Hand-over note after the customer visit

The customer builds wheeled humanoid robots for hospitals and offices and wants us to supply what the torso stands on: an indoor mobile base with swivelling drive wheels. It has to go ahead, sideways and round on the spot. They need 200 bases a year.

What they need:
- Payload 185 kg, with its centre of mass up to 300 mm over the seat.
- At most 650 mm wide, 850 mm long and 420 mm from floor to seat. The base itself may weigh 75 kg.
- Lengthwise 1.1 m/s with up to 40 kg on the seat and 0.8 m/s with the full payload; 0.5 m/s in any other direction.
- Wheels turned from ahead to sideways in half a second, standing and fully loaded.
- Ramps of 10°, taken head-on with full payload. It must also stay put there with the power off.
- 48 V, up to 1,300 W, counted as the motors' rated power plus the controls.
- Four hours of mixed driving on a charge, not counting the torso's own draw.
- It works among people. Safety-rated sensing must find a person lying on the floor on any side (the 200 mm test body of ISO 3691-4), and it must stop before a stair.
- Floors are washed: wheels and pivots to IP65.
- Fuses, and the fixings of the wheel drives, must be within reach with the torso in place.

Fixed interfaces: the torso has a flange to ISO 9409-1-125-6-M10 with an 80 mm pilot and a 10 mm pin. Beside it goes a keyed 20 mm panel socket with 48 V at 20 A and CAN.

Our shop and suppliers are those of any robot builder: casting, sheet metal, 3D printing, turning, moulding of plastics and rubber, forging, welding, milling, thermoforming, gear cutting, extrusions, heat treatment, coating and circuit boards.

---

**What 250 kg does to one wheel**

I allow 65 kg for the base, so the gross mass is 250 kg. There is no suspension, and a floor is never flat, so three wheels may carry everything. A diagonal wheel then takes half: 1,230 N. Close to tipping sideways, the heavier wheel of the loaded side takes about 1,400 N. I design for that, with 0.28 × 1,400 = 390 N of side force at the floor.

With the base's own centre taken at 200 mm and the seat at 364 mm, the common centre lies at (185 × 664 + 65 × 200) / 250 = 543 mm. That height governs speed, stance and torque.

**Four wheels, and how far apart**

A drive wheel that swivels sweeps a circle of about 65 mm radius. At the size limit, three such wheels with the seat in the best place leave 189 mm from the centre of mass to the nearest tipping line. Four leave 260 mm. So I take four. The body is narrower than the limit: at the spacing below, four leave 160 mm and three would leave 119 mm.

The steering axes stand 320 mm apart across and 470 mm along. The corners outside two of them hold the scanners. Sideways the base tips at 160 / 543, about 0.29 g, and lengthwise at (235 − 30) / 543, about 0.38 g, as the seat is 40 mm off the middle. The controller works with 0.28 and 0.37 g.

**The wheel: torque from a small motor**

On the ramp, 250 × 9.81 × sin 10° = 426 N, plus about 50 N of rolling drag, asks 7.4 N m of each wheel. A flat 70 mm motor gives 0.64 N m. Driving the wheel directly would need twelve times that, and one 5:1 planetary stage gives only 2.9 N m. Two stages, 5:1 and 3:1 in one fixed ring of 72 teeth, give 0.64 × 15 × 0.9 = 8.6 N m. At 3,000 rpm the wheel turns at 200 rpm, which is 1.31 m/s.

The diameter follows from the inside: stator 70 mm, core 83, hub seat 96, rim 111, tyre 125.

At the 25 N m peak, each second-stage pin carries 25 / (3 × 0.0216) = 386 N. Gears and these pins are case-hardened 16MnCr5, because teeth and needles run on them. The peak would push with 0.65 g, so it is allowed only under 0.2 m/s. Otherwise the limit is 12 N m lengthwise (0.31 g) and 8.6 N m in other directions (0.22 g).

A brake that closes without power sits on the motor shaft: 0.8 × 15 / 0.0625 = 192 N a wheel, 768 N in all and 576 N on three wheels, against 426 N.

The hub runs between a 6804 and a 6902, each with up to about 1.2 kN, and a 70 mm bearing round the ring gear.

**Steering above the wheel, not beside it**

A motor beside the pivot needs a gear round the 95 mm bearing and reaches some 90 mm from the axis. Its teeth also need a casing against wash water. A coaxial drive stays inside the 130 mm flange: a flat strain-wave set, 50:1, under a frameless motor with a hollow shaft.

A standing wheel scrubs on a patch with a mean radius of about 7 mm: 0.8 × 1,230 × 0.007 = 6.9 N m. The drive gives 0.32 × 50 × 0.75 = 12 N m, 36 at peak, and turns at up to 360°/s. One crossed roller ring takes the weight and the tipping moment of 390 N × 0.1625 m = 63 N m. The range is ±135°, with a hardened pin as a stop about 5° beyond.

**A fork that lets the wheel drop out**

The fork is milled from 6061. Its slots open downward, so the load seats the axles in their roofs. Once the side cover is off, the leads are unplugged and the rubber plug under the near axle is out, two nuts free the wheel. The legs are 6 mm thick. The near one takes all of the side force and sees about 26 MPa (390 N × 30 mm / 444 mm³). The near axle's flats take the wheel's torque, about 130 MPa at the 25 N m peak over 5 mm of leg. The far axle floats 0.4 mm in its bearing, so the nuts put no load on the bearings.

**Wires through a turning joint**

A slip ring would fill the hollow shaft. As the range is limited, three loose 2 mm wires simply twist in a 12 mm tube. An outer wire shifts 2.2 mm × 2.36 rad = 5.2 mm over a length of 115 mm. A rubber saddle ends the twist in the fork. The wires go on to a drive board under the side cover, and the motor's leads pass through the hollow axle. A second board sits over the steering motor, so one cable with 48 V, CAN and the safety lines serves each module.

**From the seat to the floor**

The deck is 10 mm plate. A wheel's 1.4 kN over 80 mm to the cross member gives about 34 MPa in a 200 mm strip. Two cross members and four 25 mm posts carry an 8 mm top plate with the torso seat. The 120 mm high battery lies between them, which brings the seat to 364 mm.

**Covers that come off under the torso**

At 200 a year I vacuum-form the large shells from 3 mm ABS. Of the covers, only the control panel, with its dish and pockets, is injection-moulded. A one-piece top would be trapped by the torso, so it parts across the seat and each half slides out.

Most metal pieces are turned, with the seats that must run true cut in one chucking. Plates are laser-cut and drilled.

**Stopping for people and stairs**

Stop button, safety edges and scanners open a two-channel relay. It drops the contactors, the gate supply and the brakes' supply, so that the brakes close, with no software between. Two scanners look round under the skirt at 130 mm. Four sensors look at the floor about 670 mm ahead of the wheels, and two more look at it about 550 mm beyond them at the sides.

Motors, strain-wave sets, bearings, brakes, seals, battery, sensors and relays are bought.

**Order of building and service**

Each module is built complete: the wheel unit, then the steering unit, then the fork, wheel and wires. It is screwed under the deck from above. Frame, battery and electrics follow, then scanners, shells, top plate, seat and the two top halves. Flange sealant at the seal ring, between neck and fork, and at the near axle is renewed whenever they are opened.

**Check against the brief**

- Payload 185 kg: fork and deck see up to 130 MPa against about 240 at yield, and the hub bearings 1.2 kN against about 2.2 static. Not shown: top plate, tyre and fatigue, which must be worked out. The deck's four seats must lie in one plane, as nothing else evens out the wheels.
- Size: met; 562 mm over the side blocks, 759 mm over the brim, seat at 364 mm, against 650, 850 and 420.
- Mass: met on the estimate of 65 kg against 75.
- Speeds: met by the motors' rating, as the drives reach 1.31 m/s. The controller allows that up to 40 kg, 0.9 m/s with more, and 0.6 m/s in other directions. There the full base has 45 J, against about 55 J to tip it. Lengthwise a struck wheel tips the full base from an estimated 0.98 m/s, close to the 0.9 allowed; unless tests confirm it, that limit must come down towards 0.8. The tipping limits are to be tested.
- Half a second to sideways: 0.25 s at full speed, plus speeding up; to be tested under load.
- Ramp: met on four wheels, 8.6 against 7.4 N m driving, and parked, 576 N on three wheels against 426 N. With one wheel off the floor, the others need 9.9 N m to climb, over their rating but within the 12 N m limit; how long the motors bear that must be worked out for the buyer's longest ramp, still to be asked, and tested for heat. With the front wheels at the ramp's foot, the scanners, 130 mm up, meet the ramp about 600 mm beyond the base's end. A field of 700 mm would stop the base there, so its length is still to be settled and tested.
- 48 V: met. 1,300 W: close; motors 1,200 W, computer, brakes and scanners 66 W, which leaves 34 W for contactors, relay, boards and losses; to be tested.
- Four hours: 1,200 Wh at an estimated 200 W gives six; to be tested.
- Stairs: the longest stop is estimated at 390 mm with 560 mm of warning lengthwise, and at 175 with 380 mm otherwise; to be tested. These sensors act through the computer; unless a risk assessment allows that, safety-rated ones on the relay must replace them.
- Person on the floor: missed so far. The space takes a scanner 45 mm across, and safety-rated ones are 80 mm or more. The safety edges can't make up for it, as the base still needs up to 390 mm to stop once they are touched. Before release the body must grow at the two scanner corners until safety-rated scanners fit, and these must find the test body on every side; the size limits leave 88 mm in width and 91 mm in length. The model doesn't have this change yet: its corners still take only the 45 mm scanners.
- IP65: seals at every joint; to be tested.
- Access: met for the module screws and the power board's fuses, provided that the torso leaves the top's screws free, 155 mm from the seat's middle. The main fuse's inner stud stands only 2 mm outside the top plate's edge and the logic fuse lies under it, so both must be reached from the side; to be tested, and if they can't be, they must move outward. The battery still needs torso and top plate off.
- Torso flange: met; six M10 on 125 mm, 80 mm pilot bore, 10 mm pin hole. Socket: missed, as its cable's 1.5 mm² cores carry about 16 A (IEC 60204-1), not 20; it needs at least 2.5 mm² and a plug to match.
- 200 a year: the processes suit it; not costed.

design.py (build123d, millimetres) builds the pieces and their assembly, and ends with product, the parts list, where each made piece names the folder of its shop programs. Its other words: bodies: what moves as one, the first standing still; joins: how the copies of a body hold; joints: a tree, each at 0 in the pose drawn; couples: gears, screws, belts and cables; cables: drawn only; order: each copy with the way it comes from, and how far; show: about six seconds of the product at work; carries: the load of its use; yearly: how many are made in a year; spec: the ratings, loads, sizes and flows of such a product; drives: what moves each axis; tools: tool points with their payload; tolerances: datums, sizes and fits that matter, by piece. Part 1 of 4:

FILE: design.py
"""Mobile base on four steer-and-drive wheel modules.

Steering pieces and the fork are drawn about the steering axis, at their height over the floor.
Wheel pieces are drawn about the axle, with z along it from the middle of the tread; the side cover is toward -z.
"""
import math
from collections import namedtuple
from functools import cache

from build123d import *


# ---------------------------------------------------------------- layout
TRACK, WHEELBASE = 320, 470
WHEEL_D, TYRE_W, TREAD_W, CROWN = 125, 30, 24, 0.3
AXLE_Z = WHEEL_D / 2
CORNERS = {"near left": (-1, -1), "near right": (1, -1), "far left": (-1, 1), "far right": (1, 1)}
STEERED = {"near left": 33, "near right": 40, "far left": 60, "far right": 59}  # rolling direction, from +x
AHEAD, STEER_RANGE, STOP_RANGE = 90, 135, 140
HOUSING_TURN = 45
SLIP, TIGHT = 0.02, 0.015  # on the radius: play of a pilot, interference of a press fit
FIT_N7, FIT_K5 = 0.006, 0.003  # on the radius: interference of a bearing in its housing and on its shaft

# ---------------------------------------------------------------- steering unit
FLANGE_R, NECK_R, OUTPUT_R = 65, 51, 46.5
FORK_TOP, OUTPUT_TOP, NECK_Z, FLANGE_Z, SEAM_Z, DECK_Z = 140, 148, 153, 177, 185, 192
SLEW_R, SLEW_BORE_R, SLEW_Z, SLEW_TOP = 47.5, 17.5, 155, 170  # crossed roller ring RU66
SLEW_OUTER_PCD, SLEW_INNER_PCD = 83, 45
RING_Z, LIP_R, LIP_SEAT_R = 148.5, 27.5, 31.5  # lip seal 55 x 63 x 5
STOP_R, STOP_D, STOP_W, STOP_Z = 40, 6, 7, 144.5
FLEX_Z, SPLINE_Z, SPLINE_R, FLEX_BORE_R = 171, 179, 35, 8  # flat strain wave set, size 20
SPLINE_PCD, FLEX_PCD, WAVE_PCD, STEER_RATIO = 62, 24, 26, 50
SPIGOT_R, CAP_PILOT_R, CAN_R, CAN_PCD = 39, 40, 38, 69
SPIGOT_GROOVE = (43.5, 46.2, 1.5)  # O-ring 87 x 2, inside all screws: radii and depth
NOOK_W, NOOK_H = 1.25, 0.8  # the corner grooves of the 1 mm O-rings on both sides of the motor lid
SHAFT_R, SHAFT_BORE_R, TUBE_R, WAY_R, TUBE_Z, SHAFT_TOP = 10, 7.75, 7, 6, 152, 219.5
ENCODER_SEAT_R, ENCODER_Z = 9, 217  # the encoder ring stands on a shoulder of the shaft
NECK_BORE_R = WAY_R + 0.5  # the tube stands proud of its shoulder, so that the twisting wires touch no metal
ROTOR_SEAT_R, LOWER_RACE_Z, UPPER_RACE_Z = 13.5, 189.5, 210.5  # bearings 6704
STEER_STATOR_R, STEER_STACK_Z, STACK = 30, 198.5, 8
LID_Z, LID_RIM, LID_TOP, HOOD_R = 212, 215, 216.5, 29
HOOD_ROOF, HOOD_TOP = 253, 258  # over the deck the hood stands as high as upright plugs and their wires need
MOUNT_PCD, MOUNT_ANGLES, CAP_PCD, CAP_ANGLES = 118, (0, 72, 108, 180, 252, 288), 114, (30, 150, 210, 330)
FORK_PILOT_R, FORK_RECESS, DOWEL_X = 12, 2.5, 32
MODULE_DOWEL_ANGLE, MODULE_DOWEL_DEPTH = 50, 5  # this dowel lets cap and module go on one way only

# ---------------------------------------------------------------- fork and side cover
FORK_X, FORK_Y, LEG_Y, THROAT_Y = 40, 39, 33, 19
LEG_CHAMFER = 0.5
THROAT_Z, CROWN_Z, CROWN_X, TAPER_Z, KNEE_Z, TIP_R = 136, 130, 27, 92, 87.5, 23
AXLE_R, FLATS, SLOT_W, WASHER_T, NUT_H = 7, 10, 10.1, 2, 7
CHANNEL_W, CHANNEL_Z, CHANNEL_Y, WINDOW_TOP, WINDOW_DEPTH = 12, 132, 33, 137.5, 11
COVER_X, COVER_TOP, COVER_KNEE, COVER_R, COVER_H, COVER_ROOM = 26, 139.5, 81, 18, 19, 17
COVER_SCREW_X, COVER_SCREW_Z = 19, (79, 127.5)
GASKET_T, GASKET_GAP, GASKET_HOLE_D, PLUG_T, SADDLE_Y = 1, 0.8, 5.2, FORK_Y - LEG_Y, -18
COVER_Y = FORK_Y + GASKET_GAP
PHASES_D, PHASE_D, WIRE_D, MODULE_CABLE_D, MAIN_D = 2.8, 1.6, 2, 6, 6.5  # 3 x 0.35, 0.8, 1.5, 2 x 1.5 with signals, and 10 mm2
WIRE_PITCH, WHEEL_CABLE_Z = WIRE_D + 0.2, CHANNEL_Z + WIRE_D / 2 + 0.1

# ---------------------------------------------------------------- drive boards, one for each axis
BOARD_W, BOARD_L, BOARD_CUT, BOARD_T, BOARD_WAY_D, BOARD_SCREW_D = 44, 50, 12, 1.6, 12, 2.7
STEER_SCREWS, WHEEL_SCREWS = [(-18.5, -9), (18.5, 9)], [(18.5, -9), (-18.5, 9)]
STEER_SOCKETS = {"supply": (0, 19.6), "onward": (0, 13), "signals": (-18, 2), "onward signals": (18, -2), "motor": (0, -20.8),
                 "encoder": (-12, 13), "cell": (12, 15)}
WHEEL_SOCKETS = {"supply": (-8.2, -3), "signals": (18.6, 2), "motor": (7.4, -4.4), "encoder": (-18.6, -2), "brake": (-4, -21)}
STEER_BRIDGE, WHEEL_BRIDGE = (0, -12.5), (5.5, 10)
XT30_PITCH, MR30_PITCH, UPRIGHT_PLUG_H, FLAT_PLUG_H, FLAT_PLUG_L, SMALL_PLUG_H = 5, 3.5, 18, 2.8, 17, 6  # to where the wires leave the plugs
SOCKET_MOUTH = 9  # to where a power plug enters its socket
STEER_BOARD_GAP, WHEEL_BOARD_GAP = 6, 3
WHEEL_BOARD_Z = sum(COVER_SCREW_Z) / 2
CELL_AT, LEAD_HOLE, HEAD_Y, HEAD_SCREW_X = (8, -9), (-24.6, -5), -18.5, 6.5

# ---------------------------------------------------------------- wheel unit
RIM_R, RIM_BORE_R, RIM_PCD, HUB_TURN = 55.5, 48, 103, -4
SIDEWALL_R = RIM_R + 2
FLANGE_W, STEP_R, STEP_W, FACE_R, FACE_W, BOSS_R, BOSS_W = 18, 49, 23.5, 39, 28.5, 18, 32.5
DRUM_R, JOINT_W, LID_PCD, SCALLOP_D = 42.5, -20.5, 90, 7.6
JOURNAL_R, AXLE_BORE_R, AXLE_END, STUB_END, THREAD_START = 10, 3.5, -48.3, 56, FORK_Y + WASHER_T  # axle threads M14 x 1.5
TANG_END, STUB_FLATS, STUB_FLOAT = 1 - FORK_Y, 6, 0.4
SLOT_CORNER_R, TANG_EDGE_R, PLUG_SQUEEZE = 1.6, 2, 0.3  # the near axle's seat in the fork
RELIEF_R, RELIEF_START = 5.9, TANG_END - 2.5  # the core's thread runs on under the washer into this relief
RIM_GROOVES, RIM_GROOVE_W, RIM_GROOVE_DEPTH, RIM_FLUTE_D, RIM_FLUTE_DEPTH, RIM_FLUTE_END = (-9, 0, 9), 4, 1, 10, 1.6, 12
CORE_R, BACK_W, CORE_END, CORE_PCD, CORE_SEAT_R = 41.5, -16.5, 6, 77.5, 36
WHEEL_STATOR_R, WHEEL_STACK_W, LEAD_WAY_R, LEAD_WAY_D, FUNNEL_R = 35, -11.5, 34.8, 5, 9.75
LEAD_GROOVE_END, LEAD_GROOVE_DEPTH, GUARD_R, GUARD_BORE_R, GUARD_T = -30, 1.8, 24, 4, 0.5
PLATE_W, PLATE_END, PINION_R, BELL_SEAT_R, BELL_R, WEB_W = 1.5, 4.5, 3.5 + FIT_K5, 3, 20.5, -8
PINION_SEAT_R, END_PLAY, PLATE_PIN_R = BELL_SEAT_R + 0.008, 0.15, 33
RIB_START, RIB_END, SPACER_R, SPACER_BORE_D, BELL_MOUTH = WEB_W + 5.5, PLATE_END - 5, 4.6, 7.05, 0.6  # between the two bearings 687
BRAKE_PCD, ARMATURE_PCD, ENCODER_SCREW_X, KEY_W, KEY_L = 27, 28, 14.5, 2, 3.6
BRAKE_R, BRAKE_FLANGE_R, LEAF_T, ARMATURE_T, AIR_GAP = 18.5, 23.5, 0.2, 2.2, 0.2
ARMATURE_W, POLE_W = WEB_W + LEAF_T, WEB_W + LEAF_T + ARMATURE_T + AIR_GAP
MODULE, PRESSURE_ANGLE, BACKLASH = 0.8, 20, 0.06  # two planetary stages, 5:1 and 3:1
RING_TEETH, SUN_TEETH, PLANET_TEETH = 72, (18, 36), (27, 18)
STAGE_W, FACE_WIDTH, CARRIER_W, CARRIER_T = (5, 14), (5, 8), (10.5, 22.5), (2.5, 3.5)
ORBIT = [MODULE * (s + p) / 2 for s, p in zip(SUN_TEETH, PLANET_TEETH)]
STAGE_RATIO = [1 + RING_TEETH / s for s in SUN_TEETH]
WHEEL_RATIO = STAGE_RATIO[0] * STAGE_RATIO[1]
PILOT_R, RACE_R, PLATE_RACE_R = 2.5 + FIT_K5, 5.5 - FIT_K5, 7 - FIT_N7  # bearings 685 and 687
PLANET_BORE_R = (RACE_R, 4.005)  # a bearing 685 in the first planets; a needle cage in the second, bore G6 and pin h5
NEEDLE_PIN_R, PIN_HEAD_R, PIN_HEAD_T, PLANET_PLAY, THRUST_T = 2.499, 5, 0.6, 0.1, 0.5
RING_TIP_R, RING_SEAT_R, MAIN_RACE_W, SUN_HEX, PIN_D, CARRIER_PCD = 28.15, 35, 13, 17, 5, 46

# ---------------------------------------------------------------- body
BODY_X, BODY_Y, CORNER_R, END_R, WALL = 267, 369, 105, 1060, 3
SKIRT_Z, BAND_Z, WAIST_Z, UPPER_TOP, BRIM_Z, TOP_Z = 146, 176, 275, 360, 348, 364
LOWER_SIDE = [(SKIRT_Z, 2.5), (BAND_Z - 3, 2), (BAND_Z + 1, 0.3), (WAIST_Z, -1.5)]  # height, offset from the outline
UPPER_SIDE = [(WAIST_Z, -14.5), (UPPER_TOP, 6.1)]  # it stands on the lower shell's ledge all round, and the top rests on its rim
COVER_SIDE = [(BRIM_Z, 10.4), (TOP_Z, 9.6)]
SPLIT_W = 1  # the top parts across the seat, and each half slides out from under the torso
EDGE_R, LEDGE, DECK_EDGE = 6, -40, -5.5
SEAT_Y, SEAT_R, SEAT_BORE_R, DISH_R, DISH_FLOOR_R = 40, 90, 35, 180, 167
TORSO_PCD, TORSO_PILOT_R, TORSO_PILOT_DEPTH, SEAT_PCD, TORSO_SOCKET_D = 125, 40, 8, 150, 20  # flange ISO 9409-1-125-6-M10
DISH_PCD, DISH_ANGLES = 310, (20, 55, 125, 160)  # four screws for each half of the top
TORSO_SOCKET_AT, SOCKET_FLANGE_R = (148, SEAT_Y), 14  # beside the battery, with room for its cable under it
PANEL_X, PANEL_FLAT_X, PANEL_TOP, DIP_X, DIP_FLAT_X, DIP_Z = 215, 199, 231, 70, 36, 213
PANEL_Z, PANEL_FACE, PANEL_LAP, SEAM_X, SEAM_W = BAND_Z + 2, -11, 9, 197, 2
WINDOW_X, WINDOW_Z, WINDOW_H, PANE_X, PANE_Y, PANE_T = 40, 243.5, 45, 35.5, -361, 2
STOP_AT, STOP_DISH, STOP_DISH_DEPTH, STOP_ROOT_R = (-145, 210), (21, 16), 8, 2
BUTTONS_AT = [(x, z) for z in (216, 195) for x in (145, 170)]
BLOCK_X, BLOCK_OUT, BLOCK_Y, BLOCK_Z, BLOCK_TOP, BLOCK_BEVELS = 249, 281, 72, 141, 215, (14, 4)
BLOCK_SCREW_Y, BLOCK_SCREW_Z, PANEL_WALL = 55, 163, 2.8
FLANK_Z, CHARGE_Y, ISOLATOR_Y = 303, 98, 155  # charge socket and battery isolator in the upper shell's right flank
ISOLATOR_NECK_D, ISOLATOR_SCREW_X, ISOLATOR_FLANGE_T, ISOLATOR_L, ISOLATOR_STUD_X = 24, 22, 6, 33, 10
LEAD_X, LEAD_Y, FUSE_NOTCH_X = 255, 25, 245  # the ledges are notched over the fuses

# ---------------------------------------------------------------- frame and electrics
DECK_T, TOP_PLATE_Z, TOP_PLATE_T, TOP_PLATE = 10, 340, 8, (360, 350)
DECK_TOP, TOP_PLATE_TOP = DECK_Z + DECK_T, TOP_PLATE_Z + TOP_PLATE_T
SEAT_T, SEAT_CHAMFER, SEAT_SLOT_L, SEAT_SLOT_W = TOP_Z - TOP_PLATE_TOP, 0.4, 8, 6.03
BEAM_L, BEAM_W, BEAM_H, BEAM_Y, BEAM_SCREW_X = 440, 30, 20, 155, (-200, -120, 120, 200)
POST_D, POST_X, POST_L = 25, 160, TOP_PLATE_Z - DECK_TOP - BEAM_H
SPACERS_AT = [(sx * x, sy * y) for x, y in ((85, 340), (240, 200)) for sx in (-1, 1) for sy in (-1, 1)]
# Two scanners hang under the deck, between a module's flange and the skirt, and look out under the safety edge and the side blocks
SCAN_Z, SCANNER_R, SCANNER_HEAD_R, SCANNER_HEAD_H, SCANNER_PLUG_D, SCANNER_PLUG_H = 130, 22.5, 20, 24, 10, 16
SCANNER_CORNERS, SCANNER_REACH = {"far right": 45, "near left": 225}, 89  # direction and distance from the steering axis
NOSE_R, NOSE_L, LOOK_DOWN, SPLAY, CLIFF_X, CLIFF_Y = 8, 30, 14, 12, 87, 200  # one end cliff sensor for each wheel
BATTERY, STRAP_Y, STRAP_W, STRAP_FOOT, STRAP_SCREW_X, SHEET_T, BEND_R = (250, 276, 120), 70, 30, 26, 143, 2, 2
PAD_T, PAD_X, STRAP_H = 5, 100, BATTERY[2] + 3.5  # foam pads that the straps squeeze by 30 %
BRACKET_Y, BRACKET_W, BRACKET_H, BRACKET_FOOT, BRACKET_SCREWS = -328, 44, 60, 30, [(-14, 19), (14, 19)]
POWER_BOARD, POWER_AT, POWER_GAP, POWER_SCREW_D = (100, 130), (205, -71), 8, 3.2
POWER_SCREWS = [(sx * 45, sy * 60) for sx in (-1, 1) for sy in (-1, 1)]
BRANCHES, BRANCH_PITCH = ("far right", "far left", "torso", "near left", "near right"), 12
POWER_SOCKETS = {"plus": (13, 50), "minus": (-13, 50), "keep alive": (40, 48), "converter": (42, 0), "relay": (42, -14), "read-back": (42, -25),
                 "CAN": (42, -36), "resistor": (-8, -46),
                 **{name + kind: (x, 17 - BRANCH_PITCH * k) for k, name in enumerate(BRANCHES) for kind, x in (("", -8), (" signals", -26))}}
Unit = namedtuple("Unit", "at size")  # a bought box with two ears along its length; at: x, y and turn of each copy
EAR, EAR_T, STUD_H = 12, 2, 6
UNITS = {"Main fuse": Unit([(200, 118, 0)], (56, 24, 26)), "Contactor": Unit([(206, 70, 0), (206, 20, 0)], (42, 38, 48)),
         "Logic fuse": Unit([(146, 112, 90)], (24, 18, 22)), "Precharge resistor": Unit([(158, 24, 90)], (28, 16, 15)),
         "Braking resistor": Unit([(0, 262, 0)], (180, 60, 40)), "Inertial sensor": Unit([(0, 200, 0)], (36, 30, 14)),
         "End cliff sensor": Unit([(sx * CLIFF_X, sy * CLIFF_Y, sy * (AHEAD - sx * SPLAY)) for sx, sy in CORNERS.values()], (30, 22, 14)),
         "Computer": Unit([(0, -235, 0)], (126, 110, 55)),
         "Converter": Unit([(-203, -70, 0)], (70, 110, 34)), "Safety relay": Unit([(-203, 70, 0)], (70, 100, 45))}

# ---------------------------------------------------------------- holes
PITCH = {2: 0.4, 2.5: 0.45, 3: 0.5, 4: 0.7, 5: 0.8, 6: 1, 8: 1.25, 10: 1.5, 12: 1.5, 14: 1.5}
UP, DOWN, NEAR, FAR = (0, 0, 1), (0, 0, -1), (0, -1, 0), (0, 1, 0)
# at: the mouths; out: the way they open; thread: tapped depth; bore: counterbore (d, depth); sink: countersink diameter
Holes = namedtuple("Holes", "name at out d depth thread bore sink ream blind", defaults=(0, None, 0, False, False))


def polar(r, angle):
    return r * math.cos(math.radians(angle)), r * math.sin(math.radians(angle))


def circle(pcd, angles, z, start=0, y=0):
    """Points on a bolt circle: a count evenly spaced from start, or a list of angles."""
    angles = [start + 360 * k / angles for k in range(angles)] if isinstance(angles, int) else angles
    return [(u, v + y, z) for u, v in (polar(pcd / 2, a) for a in angles)]


def hexagon(flats):
    return [polar(flats / math.sqrt(3), 60 * k) for k in range(6)]


def level(points, z):
    return [(p[0], p[1], z) for p in points]


def blind_thread(name, at, out, d, thread):
    return Holes(name, at, out, d, thread + 2 * PITCH[d], thread, blind=True)


def through_thread(name, at, out, d, depth):
    return Holes(name, at, out, d, depth, depth)


def ears(name):
    reach = (UNITS[name].size[0] + EAR) / 2
    return [(x + u, y + v) for x, y, angle in UNITS[name].at for u, v in (polar(-reach, angle), polar(reach, angle))]


FORK_ANGLES, NECK_ANGLES = (22.5, 157.5, 202.5, 337.5), (67.5, 112.5, 247.5, 292.5)
MODULES_AT = {corner: (sx * TRACK / 2, sy * WHEELBASE / 2) for corner, (sx, sy) in CORNERS.items()}

SLEW_HOLES = circle(SLEW_OUTER_PCD, 8, SLEW_TOP, 22.5)  # one takes a dowel, so that the stop pin has one place only
SLEW_THREADS = blind_thread("bearing screws", SLEW_HOLES[1:], DOWN, 4, 9.8)
SLEW_DOWEL = Holes("seal ring dowel", SLEW_HOLES[:1], DOWN, 4.02, 6, ream=True, blind=True)
RING_DOWEL = Holes("dowel", level(SLEW_DOWEL.at, RING_Z), DOWN, 3.98, SLEW_Z - RING_Z, ream=True)
MODULE_DOWEL = Holes("module dowel", circle(CAP_PCD, [MODULE_DOWEL_ANGLE], SEAM_Z), UP, 3.98, MODULE_DOWEL_DEPTH + 0.3, ream=True, blind=True)
CAP_DOWEL = Holes("module dowel", level(MODULE_DOWEL.at, DECK_Z), UP, 4.1, DECK_Z - SEAM_Z)
SPLINE_THREADS = through_thread("circular spline screws", circle(SPLINE_PCD, 12, SPLINE_Z), UP, 3, 8.5)
MOUNT_THREADS = through_thread("mounting screws", circle(MOUNT_PCD, MOUNT_ANGLES, SEAM_Z), UP, 5, SEAM_Z - FLANGE_Z)
CAP_THREADS = through_thread("cap screws", circle(CAP_PCD, CAP_ANGLES, SEAM_Z), UP, 3, SEAM_Z - FLANGE_Z)
RING_HOLES = Holes("bearing screws", level(SLEW_THREADS.at, RING_Z), DOWN, 4.5, SLEW_Z - RING_Z, sink=8.96)
STOP_HOLE = Holes("stop pin", circle(2 * STOP_R, [2 * AHEAD - HOUSING_TURN], RING_Z), DOWN, STOP_D - 0.02, SLEW_Z - RING_Z, ream=True)
NECK_HOLES = Holes("bearing screws", circle(SLEW_INNER_PCD, NECK_ANGLES, FORK_TOP), DOWN, 4.5, SLEW_Z - FORK_TOP, bore=(8, 4.5))
NECK_PASSES = Holes("fork screws", circle(SLEW_INNER_PCD, FORK_ANGLES, FORK_TOP), DOWN, 4.5, SLEW_Z - FORK_TOP)
NECK_DOWEL = Holes("dowel", [(DOWEL_X, 0, FORK_TOP)], DOWN, 4.02, OUTPUT_TOP - FORK_TOP, ream=True)
FLEX_THREADS = blind_thread("flexspline screws", circle(FLEX_PCD, 8, FLEX_Z), UP, 4, 8.2)
CAP_PASSES = Holes("mounting screws", level(MOUNT_THREADS.at, DECK_Z), UP, 5.5, DECK_Z - SEAM_Z)
CAP_HOLES = Holes("cap screws", level(CAP_THREADS.at, DECK_Z), UP, 3.4, DECK_Z - SEAM_Z, bore=(6, 3.4))
CAN_THREADS = blind_thread("hood screws", circle(CAN_PCD, 4, LID_Z, 45), UP, 3, 7)
WAVE_THREADS = through_thread("wave generator screws", circle(WAVE_PCD, 4, SEAM_Z), DOWN, 3, 3)
LID_PASSES = Holes("hood screws", level(CAN_THREADS.at, LID_RIM), UP, 3.4, LID_RIM - LID_Z)
MOTOR_LID_THREADS = blind_thread("motor lid screws", circle(CAN_PCD, 4, LID_Z), UP, 2.5, 6)
MOTOR_LID_HOLES = Holes("motor lid screws", level(MOTOR_LID_THREADS.at, LID_RIM), UP, 2.9, LID_RIM - LID_Z, sink=5.6)  # flush under the hood's flange
LID_THREADS = through_thread("board screws", level(STEER_SCREWS, LID_TOP), UP, 2.5, LID_TOP - UPPER_RACE_Z)
HEAD_THREADS = through_thread("encoder screws", [(s * HEAD_SCREW_X, HEAD_Y, LID_TOP) for s in (-1, 1)], UP, 2, LID_TOP - UPPER_RACE_Z)
LID_LEAD = Holes("motor lead", level([LEAD_HOLE], LID_TOP), UP, 5, LID_TOP - UPPER_RACE_Z)
HOOD_HOLES = Holes("hood screws", level(CAN_THREADS.at, LID_RIM), DOWN, 3.4, 3)
GLAND_THREAD = through_thread("gland M12 x 1.5", level([STEER_SOCKETS["supply"]], HOOD_TOP), UP, 12, HOOD_TOP - HOOD_ROOF)

FORK_PASSES = Holes("fork screws", level(NECK_PASSES.at, FORK_TOP), UP, 4.5, FORK_TOP - CROWN_Z)
FORK_DOWEL = Holes("dowel", NECK_DOWEL.at, UP, 3.98, FORK_TOP - THROAT_Z, ream=True)
COVER_THREADS = blind_thread("cover screws", [(s * COVER_SCREW_X, -FORK_Y, z) for z in COVER_SCREW_Z for s in (-1, 1)], NEAR, 3, 8)
LEG_THREADS = blind_thread("board screws", [(x, -FORK_Y, WHEEL_BOARD_Z + y) for x, y in WHEEL_SCREWS], NEAR, 2.5, 4.2)
COVER_HOLES = Holes("cover screws", [(x, -COVER_Y - COVER_H, z) for x, _, z in COVER_THREADS.at], NEAR, 3.4, COVER_H, bore=(6, 5.5))

CORE_THREADS = blind_thread("ring gear screws", circle(CORE_PCD, 6, CORE_END), UP, 3, 6)
ENCODER_THREADS = through_thread("encoder screws", [(s * ENCODER_SCREW_X, 0, BACK_W) for s in (-1, 1)], UP, 2, 3)
GEAR_HOLES = Holes("ring gear screws", level(CORE_THREADS.at, CORE_END), DOWN, 3.4, 3)
BRAKE_HOLES = Holes("brake screws", circle(BRAKE_PCD, 3, PLATE_END), UP, 3.4, PLATE_END - PLATE_W, sink=6.72)
PLATE_PIN_HOLE = Holes("pin", [(0, -PLATE_PIN_R, PLATE_END)], UP, 2.99, PLATE_END - PLATE_W, ream=True)
GEAR_PIN_HOLE = Holes("bearing plate pin", PLATE_PIN_HOLE.at, DOWN, 3.1, 3.5, blind=True)
LEAF_THREADS = through_thread("leaf spring screws", circle(ARMATURE_PCD, 3, WEB_W - 3), DOWN, 2.5, 3)
RIVET_ROOM = Holes("room for the armature's rivets", circle(ARMATURE_PCD, 3, WEB_W - 3, 60), DOWN, 4.5, 3)
PIN_HOLES = [Holes("planet pins", circle(2 * r, 3, w + t), UP, PIN_D - 0.02, t, ream=True) for r, w, t in zip(ORBIT, CARRIER_W, CARRIER_T)]
CARRIER_END = CARRIER_W[1] + CARRIER_T[1]
CARRIER_THREADS = through_thread("carrier screws", circle(CARRIER_PCD, 6, CARRIER_END, 30), UP, 3, CARRIER_T[1])
CARRIER_HOLES = Holes("carrier screws", level(CARRIER_THREADS.at, FACE_W), UP, 3.4, FACE_W - CARRIER_END)
HUB_THREADS = blind_thread("lid screws", circle(LID_PCD, 6, JOINT_W, HUB_TURN), DOWN, 3, 6)
HUB_HOLES = Holes("lid screws", level(HUB_THREADS.at, -STEP_W), DOWN, 3.4, STEP_W + JOINT_W, sink=6.72)
RIM_THREADS = blind_thread("rim screws", circle(RIM_PCD, 6, -TYRE_W / 2, 30 + HUB_TURN), DOWN, 4, 8.2)
RIM_HOLES = Holes("rim screws", level(RIM_THREADS.at, JOINT_W), DOWN, 4.5, -JOINT_W - TYRE_W / 2, bore=(SCALLOP_D, -JOINT_W - FLANGE_W))
JACK_THREADS = through_thread("jacking holes", circle(RIM_PCD, 3, -FLANGE_W, 42 + HUB_TURN), DOWN, 3, FLANGE_W - TYRE_W / 2)


def round_modules(pcd, angles):
    return [(x + u, y + v, DECK_TOP) for x, y in MODULES_AT.values() for u, v, _ in circle(pcd, [a + HOUSING_TURN for a in angles], 0)]


MOUNT_HOLES = Holes("module screws", round_modules(MOUNT_PCD, MOUNT_ANGLES), UP, 5.5, DECK_T, bore=(10, 5))
DECK_DOWELS = Holes("module dowels", round_modules(CAP_PCD, [MODULE_DOWEL_ANGLE]), UP, CAP_DOWEL.d, DECK_T)
NOSE_HOLES = Holes("cliff sensors", level(UNITS["End cliff sensor"].at, DECK_TOP), UP, 2 * NOSE_R + 1, DECK_T)
SCANNERS_AT = [(MODULES_AT[corner][0] + u, MODULES_AT[corner][1] + v, angle - 90)
               for corner, angle in SCANNER_CORNERS.items() for u, v in [polar(SCANNER_REACH, angle)]]
SCANNER_EARS = Holes("", [(side * (SCANNER_R + EAR / 2), 0, 0) for side in (-1, 1)], UP, 4.5, EAR_T)
SCANNER_THREADS = through_thread("scanner screws", [(x + u, y + v, DECK_TOP) for x, y, angle in SCANNERS_AT for ear in SCANNER_EARS.at
                                                    for u, v in [polar(ear[0], angle)]], UP, 4, DECK_T)
PLUG_HOLES = Holes("scanner plugs", level(SCANNERS_AT, DECK_TOP), UP, SCANNER_PLUG_D + 1, DECK_T)
BEAM_THREADS = blind_thread("cross member screws", [(x, s * BEAM_Y, DECK_TOP) for s in (-1, 1) for x in BEAM_SCREW_X], UP, 5, 7)
STRAP_SCREWS = [(s * STRAP_SCREW_X, t * STRAP_Y) for t in (-1, 1) for s in (-1, 1)]
CAMERA_FOOT_SCREWS = [(x, BRACKET_Y + y) for x, y in BRACKET_SCREWS]
UNIT_SCREWS = [p for name in UNITS for p in ears(name)] + STRAP_SCREWS + CAMERA_FOOT_SCREWS
UNIT_THREADS = blind_thread("equipment screws", level(UNIT_SCREWS + SPACERS_AT, DECK_TOP), UP, 4, 7.1)
POWER_THREADS = blind_thread("power board screws", [(POWER_AT[0] + x, POWER_AT[1] + y, DECK_TOP) for x, y in POWER_SCREWS], UP, 3, 7.3)
BLOCK_HOLES = [Holes("side block screws", [(s * (BODY_X + 2.4), s * t * BLOCK_SCREW_Y, BLOCK_SCREW_Z) for t in (-1, 1)], (s, 0, 0), 5, WALL + 0.5)
               for s in (1, -1)]
SENSOR_WAYS = Holes("sensor and safety edge leads", [(LEAD_X, 0, DECK_TOP), *[(-LEAD_X, y, DECK_TOP) for y in (-LEAD_Y, 0, LEAD_Y)]], UP, 5, DECK_T)
BEAM_HOLES = Holes("deck screws", [(x, 0, BEAM_H) for x in BEAM_SCREW_X], UP, 5.5, BEAM_H, bore=(10, 6))
BEAM_POST_HOLES = Holes("post screws", [(s * POST_X, 0, 0) for s in (-1, 1)], DOWN, 9, BEAM_H, bore=(15, 9))
POSTS_AT = [(s * POST_X, t * BEAM_Y) for t in (-1, 1) for s in (-1, 1)]
POST_THREADS = [blind_thread("post screws", [(0, 0, z)], out, 8, 19) for z, out in ((POST_L, UP), (0, DOWN))]
PLATE_POST_HOLES = Holes("post screws", level(POSTS_AT, TOP_PLATE_TOP), UP, 9, TOP_PLATE_T, sink=17.92)
SEAT_HOLES = Holes("top plate screws", circle(SEAT_PCD, 6, TOP_Z, 30), UP, 6.6, SEAT_T, bore=(11, 7), sink=11 + 2 * SEAT_CHAMFER)
SEAT_DOWELS_AT = circle(SEAT_PCD, (0, 120), TOP_Z)  # a round hole places the seat, and a slot that points at it takes the second dowel
SEAT_DOWEL = Holes("top plate dowel", SEAT_DOWELS_AT[:1], UP, 6.02, SEAT_T, sink=6 + 2 * SEAT_CHAMFER, ream=True)
PLATE_DOWELS = Holes("torso seat dowels", [(x, y + SEAT_Y, TOP_PLATE_TOP) for x, y, _ in SEAT_DOWELS_AT], UP, 5.98, TOP_PLATE_T, ream=True)
TORSO_THREADS = Holes("torso screws", circle(TORSO_PCD, 6, TOP_Z), UP, 10, SEAT_T, SEAT_T, sink=10 + 2 * SEAT_CHAMFER)
TORSO_PIN = Holes("torso pin", circle(TORSO_PCD, [AHEAD], TOP_Z), UP, 10, SEAT_T, sink=TORSO_THREADS.sink, ream=True)
SEAT_THREADS = through_thread("torso seat screws", [(x, y + SEAT_Y, TOP_PLATE_TOP) for x, y, _ in SEAT_HOLES.at], UP, 6, TOP_PLATE_T)
DISH_HOLES = {end: Holes("top cover screws", circle(DISH_PCD, [end * a for a in DISH_ANGLES], TOP_PLATE_TOP + WALL, y=SEAT_Y), UP, 5, WALL) for end in (-1, 1)}
DISH_THREADS = through_thread("top cover screws", level(DISH_HOLES[-1].at + DISH_HOLES[1].at, TOP_PLATE_TOP), UP, 4, TOP_PLATE_T)
DISH_OPENINGS = {"torso seat": ((0, SEAT_Y), SEAT_R + 1), "torso socket": (TORSO_SOCKET_AT, SOCKET_FLANGE_R + 1)}
LOWER_HOLES = Holes("shell screws", level(SPACERS_AT, WAIST_Z), UP, 5, WALL)
UPPER_HOLES = Holes("shell screws", LOWER_HOLES.at, DOWN, LOWER_HOLES.d, WALL)
FLANK_LEAN = math.atan2(UPPER_SIDE[1][1] - UPPER_SIDE[0][1], UPPER_TOP - WAIST_Z)
FLANK_OUT, FLANK_T = (math.cos(FLANK_LEAN), 0, -math.sin(FLANK_LEAN)), WALL * math.cos(FLANK_LEAN)
FLANK_X = BODY_X + UPPER_SIDE[0][1] + (FLANK_Z - WAIST_Z) * math.tan(FLANK_LEAN)
CHARGE_HOLE = Holes("charge socket", [(FLANK_X, CHARGE_Y, FLANK_Z)], FLANK_OUT, 16.5, WALL)
ISOLATOR_HOLE = Holes("isolator", [(FLANK_X, ISOLATOR_Y, FLANK_Z)], FLANK_OUT, ISOLATOR_NECK_D + 0.5, WALL)
ISOLATOR_PASSES = Holes("isolator screws", [(FLANK_X, ISOLATOR_Y + side * ISOLATOR_SCREW_X, FLANK_Z) for side in (-1, 1)], FLANK_OUT, 4.5, WALL)

# ---------------------------------------------------------------- half sections of the turned pieces
# Corners as (r, z), or (r, z, c) with a chamfer c; a negative c is a radius.
# The step on the flange's rim holds the O-ring 126 x 2 that shows as a dark seam under the cap.
HOUSING = [(SLEW_R, NECK_Z, 0.5), (NECK_R, NECK_Z, 1), (NECK_R, FLANGE_Z, -1.5), (FLANGE_R, FLANGE_Z, 0.5),
           (FLANGE_R, SEAM_Z - 1.6, 0.2), (FLANGE_R - 2, SEAM_Z - 1.6), (FLANGE_R - 2, SEAM_Z, 0.2),
           (SPIGOT_R - SLIP, SEAM_Z), (SPIGOT_R - SLIP, SEAM_Z + 3, 0.5), (SPLINE_R, SEAM_Z + 3, 0.5), (SPLINE_R, SPLINE_Z),
           (28, SPLINE_Z, 0.3), (28, SLEW_TOP + 0.5, 0.3), (36, SLEW_TOP + 0.5), (36, SLEW_TOP), (SLEW_R, SLEW_TOP)]
SEAL_RING = [(LIP_R + 1.5, RING_Z, 0.3), (SLEW_R - SLIP, RING_Z, 0.5), (SLEW_R - SLIP, SLEW_Z, 0.5), (LIP_SEAT_R, SLEW_Z, 0.5),
             (LIP_SEAT_R, RING_Z + 1), (LIP_R + 1.5, RING_Z + 1)]
OUTPUT_NECK = [(9, FORK_TOP - 2, 0.5), (FORK_PILOT_R - SLIP, FORK_TOP - 2, 0.4), (FORK_PILOT_R - SLIP, FORK_TOP),
               (OUTPUT_R, FORK_TOP, 0.5), (OUTPUT_R, OUTPUT_TOP, 0.5), (LIP_R, OUTPUT_TOP), (LIP_R, SLEW_Z, 0.7),
               (SLEW_BORE_R, SLEW_Z), (SLEW_BORE_R, FLEX_Z, 0.5), (FLEX_BORE_R - SLIP, FLEX_Z), (FLEX_BORE_R - SLIP, FLEX_Z + 2.5, 0.3),
               (TUBE_R, FLEX_Z + 2.5, 0.3), (TUBE_R, TUBE_Z), (NECK_BORE_R, TUBE_Z), (NECK_BORE_R, TUBE_Z - 1), (9, TUBE_Z - 3.5)]
CABLE_TUBE = [(WAY_R, TUBE_Z), (TUBE_R + 0.04, TUBE_Z, 0.4), (TUBE_R + 0.04, SHAFT_TOP + 1, 0.2), (WAY_R, SHAFT_TOP + 1, 0.4)]
CAP = [(SPIGOT_R, SEAM_Z, 0.5), (FLANGE_R, SEAM_Z, 0.2), (FLANGE_R, DECK_Z, 0.8), (CAP_PILOT_R - 0.05, DECK_Z),
       (CAP_PILOT_R - 0.05, DECK_Z + 6, 0.8), (CAN_R, DECK_Z + 6), (CAN_R, LID_Z, 0.3), (STEER_STATOR_R + NOOK_W, LID_Z),
       (STEER_STATOR_R + NOOK_W, LID_Z - NOOK_H), (STEER_STATOR_R, LID_Z - NOOK_H, 0.3),
       (STEER_STATOR_R, STEER_STACK_Z), (STEER_STATOR_R - 1.5, STEER_STACK_Z), (STEER_STATOR_R - 1.5, LOWER_RACE_Z + 5),
       (ROTOR_SEAT_R, LOWER_RACE_Z + 5, 0.5), (ROTOR_SEAT_R, LOWER_RACE_Z), (ROTOR_SEAT_R - 1.3, LOWER_RACE_Z),
       (ROTOR_SEAT_R - 1.3, SEAM_Z + 3.5), (SPIGOT_R, SEAM_Z + 3.5)]
STEERING_SHAFT = [(SHAFT_BORE_R, SEAM_Z - 3, 0.3), (SHAFT_R - SLIP, SEAM_Z - 3, 0.3), (SHAFT_R - SLIP, SEAM_Z), (16.5, SEAM_Z, 0.3),
                  (16.5, SEAM_Z + 3, 0.3), (SHAFT_R + 1, SEAM_Z + 3), (SHAFT_R + 1, LOWER_RACE_Z), (SHAFT_R + FIT_K5, LOWER_RACE_Z),
                  (SHAFT_R + FIT_K5, ENCODER_Z, 0.3), (ENCODER_SEAT_R, ENCODER_Z), (ENCODER_SEAT_R, SHAFT_TOP, 0.3), (SHAFT_BORE_R, SHAFT_TOP, 0.3)]
MOTOR_LID = [(ROTOR_SEAT_R, UPPER_RACE_Z, 0.3), (STEER_STATOR_R - 1.5, UPPER_RACE_Z), (STEER_STATOR_R - 1.5, LID_Z - 2.3),
             (STEER_STATOR_R - SLIP, LID_Z - 2.3, 0.3), (STEER_STATOR_R - SLIP, LID_Z),
             (CAN_R, LID_Z, 0.3), (CAN_R, LID_RIM, 0.3), (HOOD_R - SLIP, LID_RIM), (HOOD_R - SLIP, LID_TOP, 0.3),
             (ROTOR_SEAT_R - 1.3, LID_TOP, 0.2), (ROTOR_SEAT_R - 1.3, UPPER_RACE_Z + 4.7), (ROTOR_SEAT_R, UPPER_RACE_Z + 4.7)]
HOOD = [(HOOD_R, LID_RIM + NOOK_H), (HOOD_R + NOOK_W, LID_RIM + NOOK_H), (HOOD_R + NOOK_W, LID_RIM), (CAN_R, LID_RIM, 0.3),
        (CAN_R, LID_RIM + 3, 0.3), (HOOD_R + 2, LID_RIM + 3), (HOOD_R + 2, HOOD_TOP, -2), (0, HOOD_TOP), (0, HOOD_ROOF), (HOOD_R, HOOD_ROOF)]
# The journal runs on through the leg, so that its flats bear 15 mm wide in the slot.
CORE = [(AXLE_BORE_R, AXLE_END, 0.5), (AXLE_R, AXLE_END, 1), (AXLE_R, TANG_END), (JOURNAL_R, TANG_END, 0.5), (JOURNAL_R, JOINT_W + END_PLAY),
        (JOURNAL_R + 1.8, JOINT_W + END_PLAY), (JOURNAL_R + 1.8, BACK_W - 3), (CORE_R - 3, BACK_W - 3, 0.5), (CORE_R - 3, BACK_W + 0.5),
        (CORE_R, BACK_W + 0.5, 0.5), (CORE_R, CORE_END, 0.3), (CORE_SEAT_R, CORE_END, 0.3), (CORE_SEAT_R, PLATE_W),
        (WHEEL_STATOR_R, PLATE_W, 0.3), (WHEEL_STATOR_R, WHEEL_STACK_W), (WHEEL_STATOR_R - 1.5, WHEEL_STACK_W),
        (WHEEL_STATOR_R - 1.5, BACK_W), (FUNNEL_R, BACK_W), (AXLE_BORE_R, BACK_W - FUNNEL_R + AXLE_BORE_R)]
BEARING_PLATE = [(PLATE_RACE_R, WEB_W + 0.5, 0.3), (9, WEB_W + 0.5, 0.3), (9, PLATE_W), (CORE_SEAT_R - SLIP, PLATE_W, 0.4),
                 (CORE_SEAT_R - SLIP, PLATE_END, 0.3), (PLATE_RACE_R, PLATE_END, 0.3), (PLATE_RACE_R, RIB_END), (6, RIB_END),
                 (6, RIB_START), (PLATE_RACE_R, RIB_START)]
# The bell is pressed home on shim, inner ring, spacer, inner ring and the pinion's collar, so no ball takes the ram's force. The spacer is ground
# to the width of the plate's rib, and the bell's mouth clears the shaft's step by 0.3, so that the shim alone sets the brake's air gap
PINION_SPACER = [(SPACER_BORE_D / 2, RIB_START), (SPACER_R, RIB_START), (SPACER_R, RIB_END), (SPACER_BORE_D / 2, RIB_END)]
# The encoder magnet stands proud of the bell, so that the steel doesn't shunt its field
BELL = [(5.03, WEB_W - 4.5), (7, WEB_W - 4.5, 0.3), (7, WEB_W - 3), (BELL_R - SLIP, WEB_W - 3, 0.3), (BELL_R - SLIP, -3),
        (BELL_R + 1, -3), (BELL_R + 1, -2, 0.2), (BELL_R - 1.5, -2, 0.3), (BELL_R - 1.5, WEB_W), (BELL_SEAT_R, WEB_W, BELL_MOUTH),
        (BELL_SEAT_R, WEB_W - 4), (5.03, WEB_W - 4)]


def tip_r(teeth):
    return MODULE * (teeth / 2 + 1)


PINION_END = STAGE_W[0] + FACE_WIDTH[0] + 0.2
PINION = [(0, WEB_W - 4), (PINION_SEAT_R, WEB_W - 4, 0.3), (PINION_SEAT_R, WEB_W), (PINION_R, WEB_W, 0.2), (PINION_R, PLATE_END),
          (PINION_R + 1, PLATE_END), (PINION_R + 1, STAGE_W[0]), (tip_r(SUN_TEETH[0]), STAGE_W[0]), (tip_r(SUN_TEETH[0]), PINION_END),
          (3.3, PINION_END, -0.5), (3.3, STAGE_W[1]), (PILOT_R, STAGE_W[1]), (PILOT_R, STAGE_W[1] + 5, 0.3), (0, STAGE_W[1] + 5)]
SUN_END, SUN_SHOULDER = STAGE_W[1] + FACE_WIDTH[1], CARRIER_W[0] + CARRIER_T[0]
SUN = [(4.6, CARRIER_W[0], 0.3), (10, CARRIER_W[0], 0.5), (10, SUN_SHOULDER), (11, SUN_SHOULDER), (11, STAGE_W[1]),
       (tip_r(SUN_TEETH[1]), STAGE_W[1]), (tip_r(SUN_TEETH[1]), SUN_END), (RACE_R, SUN_END, 0.3), (RACE_R, STAGE_W[1]), (4.6, STAGE_W[1])]
PLANETS = [[(bore, 0, 0.3), (tip_r(z), 0), (tip_r(z), w), (bore, w, 0.3)] for bore, z, w in zip(PLANET_BORE_R, PLANET_TEETH, FACE_WIDTH)]
CARRIERS = [[(bore, w, 0.3), (r, w, 0.3), (r, w + t, 0.3), (bore, w + t, 0.3)] for bore, r, w, t in zip((8.25, 14), (27, 28), CARRIER_W, CARRIER_T)]
PIN_NECK = STAGE_W[1] - PLANET_PLAY  # the head keeps planet and cage against the thrust washer; the pin is pressed in flush
SECOND_PIN = [(0, PIN_NECK - PIN_HEAD_T), (PIN_HEAD_R, PIN_NECK - PIN_HEAD_T), (PIN_HEAD_R, PIN_NECK), (NEEDLE_PIN_R, PIN_NECK),
              (NEEDLE_PIN_R, CARRIER_END, 0.4), (0, CARRIER_END)]
RING_GEAR = [(RING_TIP_R, PLATE_END), (CORE_SEAT_R - SLIP, PLATE_END, 0.3), (CORE_SEAT_R - SLIP, CORE_END), (CORE_R, CORE_END, 0.3),
             (CORE_R, CORE_END + 3, 0.3), (RING_SEAT_R + 0.7, CORE_END + 3), (RING_SEAT_R + 0.7, MAIN_RACE_W), (RING_SEAT_R, MAIN_RACE_W),
             (RING_SEAT_R, SUN_END, 0.4), (RING_TIP_R, SUN_END)]
DRUM = [(DRUM_R, JOINT_W, 0.4), (STEP_R, JOINT_W, 0.2), (STEP_R, -FLANGE_W), (RIM_R, -FLANGE_W, 0.5), (RIM_R, -TYRE_W / 2, 0.2),
        (RIM_BORE_R - SLIP, -TYRE_W / 2), (RIM_BORE_R - SLIP, STEP_W, 0.8), (FACE_R, STEP_W), (FACE_R, FACE_W, -1), (BOSS_R, FACE_W),
        (BOSS_R, BOSS_W, 0.5), (12, BOSS_W, 0.3), (12, CARRIER_W[1] + 7), (14 - FIT_N7, CARRIER_W[1] + 7), (14 - FIT_N7, CARRIER_END, 0.3),
        (RING_SEAT_R + 1, CARRIER_END), (RING_SEAT_R + 1, MAIN_RACE_W + 8), (DRUM_R - 1.5, MAIN_RACE_W + 8),
        (DRUM_R - 1.5, MAIN_RACE_W + 7), (DRUM_R - 2 * FIT_N7, MAIN_RACE_W + 7), (DRUM_R - 2 * FIT_N7, MAIN_RACE_W), (DRUM_R, MAIN_RACE_W - 1)]

HUB_LID = [(14, -BOSS_W, 0.3), (BOSS_R, -BOSS_W, 0.5), (BOSS_R, -FACE_W), (FACE_R, -FACE_W, -1), (FACE_R, -STEP_W), (STEP_R, -STEP_W, 0.4),
           (STEP_R, JOINT_W, 0.2), (DRUM_R - SLIP, JOINT_W), (DRUM_R - SLIP, JOINT_W + 3.5, 0.4), (DRUM_R - 3, JOINT_W + 3.5, 0.3),
           (DRUM_R - 3, JOINT_W), (16 - FIT_N7, JOINT_W, 0.3), (16 - FIT_N7, JOINT_W - 7), (14, JOINT_W - 7)]
LID_GROOVE = (DRUM_R - 0.8, JOINT_W + 1, 1.4)  # O-ring 83 x 1: floor radius, start, width
# The stub axle floats in its bearing, so the wheel goes between the legs with play; its round neck enters the slot at any angle.
STUB_SHOULDER, STUB_NECK_END = CARRIER_W[1] + 7 + STUB_FLOAT, FORK_Y + 0.5
STUB_AXLE = [(0, CARRIER_W[1] + 0.2), (7.5 - FIT_N7, CARRIER_W[1] + 0.2, 0.4), (7.5 - FIT_N7, STUB_SHOULDER), (9, STUB_SHOULDER, 0.4),
             (9, LEG_Y, 0.4), (AXLE_R, LEG_Y), (AXLE_R, STUB_END, 1), (0, STUB_END)]
RIM = [(RIM_BORE_R, -TYRE_W / 2, 0.5), (RIM_R, -TYRE_W / 2), (RIM_R, FLANGE_W, 0.5), (RIM_BORE_R, FLANGE_W, 0.5)]
POST = [(0, 0), (POST_D / 2, 0, 0.5), (POST_D / 2, POST_L, 0.5), (0, POST_L)]
TORSO_SEAT = [(SEAT_BORE_R, TOP_PLATE_TOP, 0.5), (SEAT_R, TOP_PLATE_TOP, 0.5), (SEAT_R, TOP_Z, 1.5), (TORSO_PILOT_R, TOP_Z, 1),
              (TORSO_PILOT_R, TOP_Z - TORSO_PILOT_DEPTH), (SEAT_BORE_R, TOP_Z - TORSO_PILOT_DEPTH, 1)]


# ---------------------------------------------------------------- features
BELOW, ABOVE = (Align.CENTER, Align.CENTER, Align.MAX), (Align.CENTER, Align.CENTER, Align.MIN)


def broken(corners):
    """The corners with chamfers and radii put in, as (u, v, radius of the arc that ends there; positive turns left)."""
    path = []
    for before, here, after in zip([corners[-1], *corners], corners, [*corners[1:], corners[0]]):
        size, at = here[2] if len(here) > 2 else 0, Vector(here[:2])
        a, b = (Vector(before[:2]) - at).normalized(), (Vector(after[:2]) - at).normalized()
        back = size if size >= 0 else -size / math.tan(math.radians(a.get_angle(b) / 2))
        if size:
            path.append((*tuple(at + a * back)[:2], 0))
        path.append((*tuple(at + b * back)[:2], 0 if size >= 0 else math.copysign(size, b.cross(a).Z)))
    return path


def figure(corners, plane=Plane.XY):
    """A sketch of one closed outline."""
    path = broken(corners)
    with BuildSketch(plane) as sketch:
        with BuildLine():
            for a, b in zip([path[-1], *path], path):
                if b[2]:
                    RadiusArc(a[:2], b[:2], -b[2])
                elif math.dist(a[:2], b[:2]) > 1e-6:
                    Line(a[:2], b[:2])
        make_face()
    return sketch.sketch


def mirrored(half):
    return [*half, *[(-p[0], *p[1:]) for p in reversed(half) if p[0]]]


def round_end(half_width, radius, corner, middle=0, way=1):
    """Half of an arc about a middle, between upright sides and with rounded corners; a negative corner lies outside the circle."""
    lean = math.asin((half_width - abs(corner)) / (radius - corner))
    return [(half_width, middle + way * (radius - half_width * math.sin(lean)) / math.cos(lean), -abs(corner)),
            (0, middle + way * radius / math.cos(lean), -radius)]


def turn(section, mode=Mode.ADD):
    revolve(figure(section, Plane.XZ), Axis.Z, mode=mode)


def band(r0, r1, z0, z1, c=0):
    """The half section of a plain ring."""
    return [(r0, z0, c * bool(r0)), (r1, z0, c), (r1, z1, c), (r0, z1, c * bool(r0))]


def drill(*groups):
    for h in groups:
        with Locations(*[Plane(p, z_dir=h.out) for p in h.at]):
            Cylinder((h.d - PITCH[h.d] if h.thread else h.d) / 2, h.depth, align=BELOW, mode=Mode.SUBTRACT)
            if h.thread:
                Cylinder(h.d / 2, h.thread, align=BELOW, mode=Mode.SUBTRACT)
            if h.ream and h.blind:
                Cylinder(h.d / 2 - 0.1, h.depth + 0.5, align=BELOW, mode=Mode.SUBTRACT)
            if h.bore:
                Cylinder(h.bore[0] / 2, h.bore[1], align=BELOW, mode=Mode.SUBTRACT)
            if h.sink:
                Cone(h.d / 2, h.sink / 2, (h.sink - h.d) / 2, align=BELOW, mode=Mode.SUBTRACT)


def turned(section, *holes):
    with BuildPart() as part:
        turn(section)
        drill(*holes)
    return part.part


def tooth_flanks(teeth, root, tip, thinner):
    """For each tooth its two involute flanks as lists of points, anticlockwise; a tooth stands on +x."""
    pitch, alpha = MODULE * teeth / 2, math.radians(PRESSURE_ANGLE)
    base = pitch * math.cos(alpha)

    def half_angle(r):
        roll = math.acos(min(base / r, 1))
        return math.degrees((math.pi * MODULE / 2 - thinner) / (2 * pitch) + math.tan(alpha) - alpha - math.tan(roll) + roll)

    foot = max(root, base)
    radii = [root] * (root < base) + [foot, (foot + tip) / 2, tip]
    return [([polar(r, 360 * k / teeth - half_angle(r)) for r in radii], [polar(r, 360 * k / teeth + half_angle(r)) for r in reversed(radii)])
            for k in range(teeth)]


def gear_outline(teeth, root, tip, thinner):
    flanks = tooth_flanks(teeth, root, tip, thinner)
    edges = []
    for (rise, fall), (following, _) in zip(flanks, [*flanks[1:], flanks[0]]):
        edges += [Edge.make_three_point_arc(*rise[-3:]), Edge.make_line(rise[-1], fall[0]),
                  Edge.make_three_point_arc(*fall[:3]), Edge.make_line(fall[-1], following[0])]
        if len(rise) > 3:
            edges += [Edge.make_line(*rise[:2]), Edge.make_line(*fall[-2:])]
    return Face(Wire(edges))


def cut_teeth(teeth, z0, z1):
    with BuildSketch(Plane.XY.offset(z0)) as gaps:
        Circle(tip_r(teeth) + 1)
        add(gear_outline(teeth, MODULE * (teeth / 2 - 1.25), tip_r(teeth) - 0.005, BACKLASH), mode=Mode.SUBTRACT)
    extrude(gaps.sketch, amount=z1 - z0, dir=UP, mode=Mode.SUBTRACT)


def cut_flats(z0, z1):
    with Locations([(side * (FLATS + JOURNAL_R) / 2, 0, (z0 + z1) / 2) for side in (-1, 1)]):
        Box(JOURNAL_R, 4 * AXLE_R, abs(z1 - z0), mode=Mode.SUBTRACT)


# ---------------------------------------------------------------- steering unit
def make_steering_housing():
    with BuildPart() as housing:
        turn(HOUSING)
        inner, outer, depth = SPIGOT_GROOVE
        turn(band(inner, outer, SEAM_Z - depth, SEAM_Z), Mode.SUBTRACT)
        drill(SLEW_THREADS, SLEW_DOWEL, SPLINE_THREADS, MOUNT_THREADS, CAP_THREADS, MODULE_DOWEL)
    return housing.part


def make_seal_ring():
    return turned(SEAL_RING, RING_HOLES, RING_DOWEL, STOP_HOLE)


def stop_groove():
    with BuildSketch(Plane.XY.offset(STOP_Z)) as groove:
        SlotArc(CenterArc((0, 0), STOP_R, AHEAD - STOP_RANGE, 2 * STOP_RANGE, mode=Mode.PRIVATE), STOP_W)
    return groove.sketch


def make_output_neck():
    with BuildPart() as neck:
        turn(OUTPUT_NECK)
        extrude(stop_groove(), amount=OUTPUT_TOP - STOP_Z, dir=UP, mode=Mode.SUBTRACT)
        drill(NECK_HOLES, NECK_PASSES, NECK_DOWEL, FLEX_THREADS)
    return neck.part


def make_cable_tube():
    return turned(CABLE_TUBE)


def make_cap():
    return turned(CAP, CAP_PASSES, CAP_HOLES, CAP_DOWEL, CAN_THREADS, MOTOR_LID_THREADS)


def make_steering_shaft():
    return turned(STEERING_SHAFT, WAVE_THREADS)


def make_motor_lid():
    return turned(MOTOR_LID, MOTOR_LID_HOLES, LID_PASSES, LID_THREADS, HEAD_THREADS, LID_LEAD)


def make_hood():
    return turned(HOOD, HOOD_HOLES, GLAND_THREAD)


def board_outline():
    x, y = BOARD_W / 2, BOARD_L / 2
    return mirrored([(x - BOARD_CUT, -y), (x, BOARD_CUT - y), (x, y - BOARD_CUT), (x - BOARD_CUT, y)])


def drive_board(screws, *ways):
    with BuildPart() as board:
        extrude(figure(board_outline()), amount=BOARD_T, dir=UP)
        drill(Holes("screws", level(screws, BOARD_T), UP, BOARD_SCREW_D, BOARD_T), *ways)
    return board.part


def make_steering_board():
    return drive_board(STEER_SCREWS, Holes("wheel wires and their plugs", [(0, 0, BOARD_T)], UP, BOARD_WAY_D, BOARD_T))


def make_wheel_board():
    return drive_board(WHEEL_SCREWS)


# ---------------------------------------------------------------- fork
def shield(half_width, top, knee, radius, edge):
    """A leg's or cover's outline: upright sides, then tangents to a circle about the axle."""
    reach = math.hypot(half_width, knee - AXLE_Z)
    slant = math.acos(radius / reach) - math.atan2(knee - AXLE_Z, half_width)
    return mirrored([(0, AXLE_Z - radius / math.sin(slant), -radius), (half_width, knee, -6), (half_width, top, edge)])


LEG = shield(FORK_X, FORK_TOP, KNEE_Z, TIP_R, 0)
SLOT_MOUTH = [(SLOT_W / 2 + 3, AXLE_Z - TIP_R - 6), (SLOT_W / 2, AXLE_Z - TIP_R + 3)]  # a lead-in for the axles
# The near slot's roof and its plug follow the journal, so that the journal's shoulder shuts the side cover off from the wheel
AXLE_SLOTS = {-1: mirrored([*SLOT_MOUTH, *round_end(SLOT_W / 2, JOURNAL_R, SLOT_CORNER_R, AXLE_Z)]),
              1: mirrored([*SLOT_MOUTH, (SLOT_W / 2, AXLE_Z + FLATS / 2, -4.8)])}
CABLE_WINDOW = mirrored([(CHANNEL_W / 2 + 2, CROWN_Z, -2.1), (CHANNEL_W / 2 + 2, WINDOW_TOP, -2.1)])
CHANNEL = mirrored([(CHANNEL_W / 2, -CHANNEL_Y, -3.2), (CHANNEL_W / 2, 6, -3.2)])
COVER = shield(COVER_X, COVER_TOP, COVER_KNEE, COVER_R, -1)
COVER_POCKET = mirrored([(13.6, AXLE_Z - 13.6, -13.5), (13.6, WHEEL_BOARD_Z - 23, -2), (BOARD_W / 2 + 1.2, WHEEL_BOARD_Z - 13.4, -4.2),
                         (BOARD_W / 2 + 1.2, WHEEL_BOARD_Z + 13.4, -4.2), (12, WHEEL_BOARD_Z + 24.6, -2), (12, WINDOW_TOP, -4.2)])


def throat(top):
    """The gap between the legs, seen along the rolling direction."""
    half = THROAT_Y + (LEG_Y - THROAT_Y) * (THROAT_Z - top) / (THROAT_Z - TAPER_Z)
    return mirrored([(LEG_Y, AXLE_Z - TIP_R - 14), (LEG_Y, TAPER_Z), (half, top, -5.2 if top == CROWN_Z else -3.2)])


def make_fork():
    with BuildPart() as fork:
        extrude(figure(LEG, Plane.XZ), amount=FORK_Y, both=True)
        chamfer([edge for face in fork.faces().filter_by(Axis.Y) for edge in face.edges()], LEG_CHAMFER)
        extrude(figure(throat(CROWN_Z), Plane.YZ), amount=FORK_X, both=True, mode=Mode.SUBTRACT)
        for side in (-1, 1):
            extrude(figure(throat(THROAT_Z), Plane.YZ.offset(side * CROWN_X)), amount=FORK_X, dir=(side, 0, 0), mode=Mode.SUBTRACT)
        for side, slot in AXLE_SLOTS.items():
            extrude(figure(slot, Plane.XZ), amount=FORK_Y, dir=(0, side, 0), mode=Mode.SUBTRACT)
        with Locations((0, 0, FORK_TOP)):
            Cylinder(FORK_PILOT_R, FORK_RECESS, align=BELOW, mode=Mode.SUBTRACT)
        extrude(figure(CHANNEL, Plane.XY.offset(CHANNEL_Z)), amount=FORK_TOP - CHANNEL_Z, dir=UP, mode=Mode.SUBTRACT)
        extrude(figure(CABLE_WINDOW, Plane.XZ.offset(FORK_Y)), amount=WINDOW_DEPTH, dir=FAR, mode=Mode.SUBTRACT)
        drill(FORK_PASSES, FORK_DOWEL, COVER_THREADS, LEG_THREADS)
    return fork.part
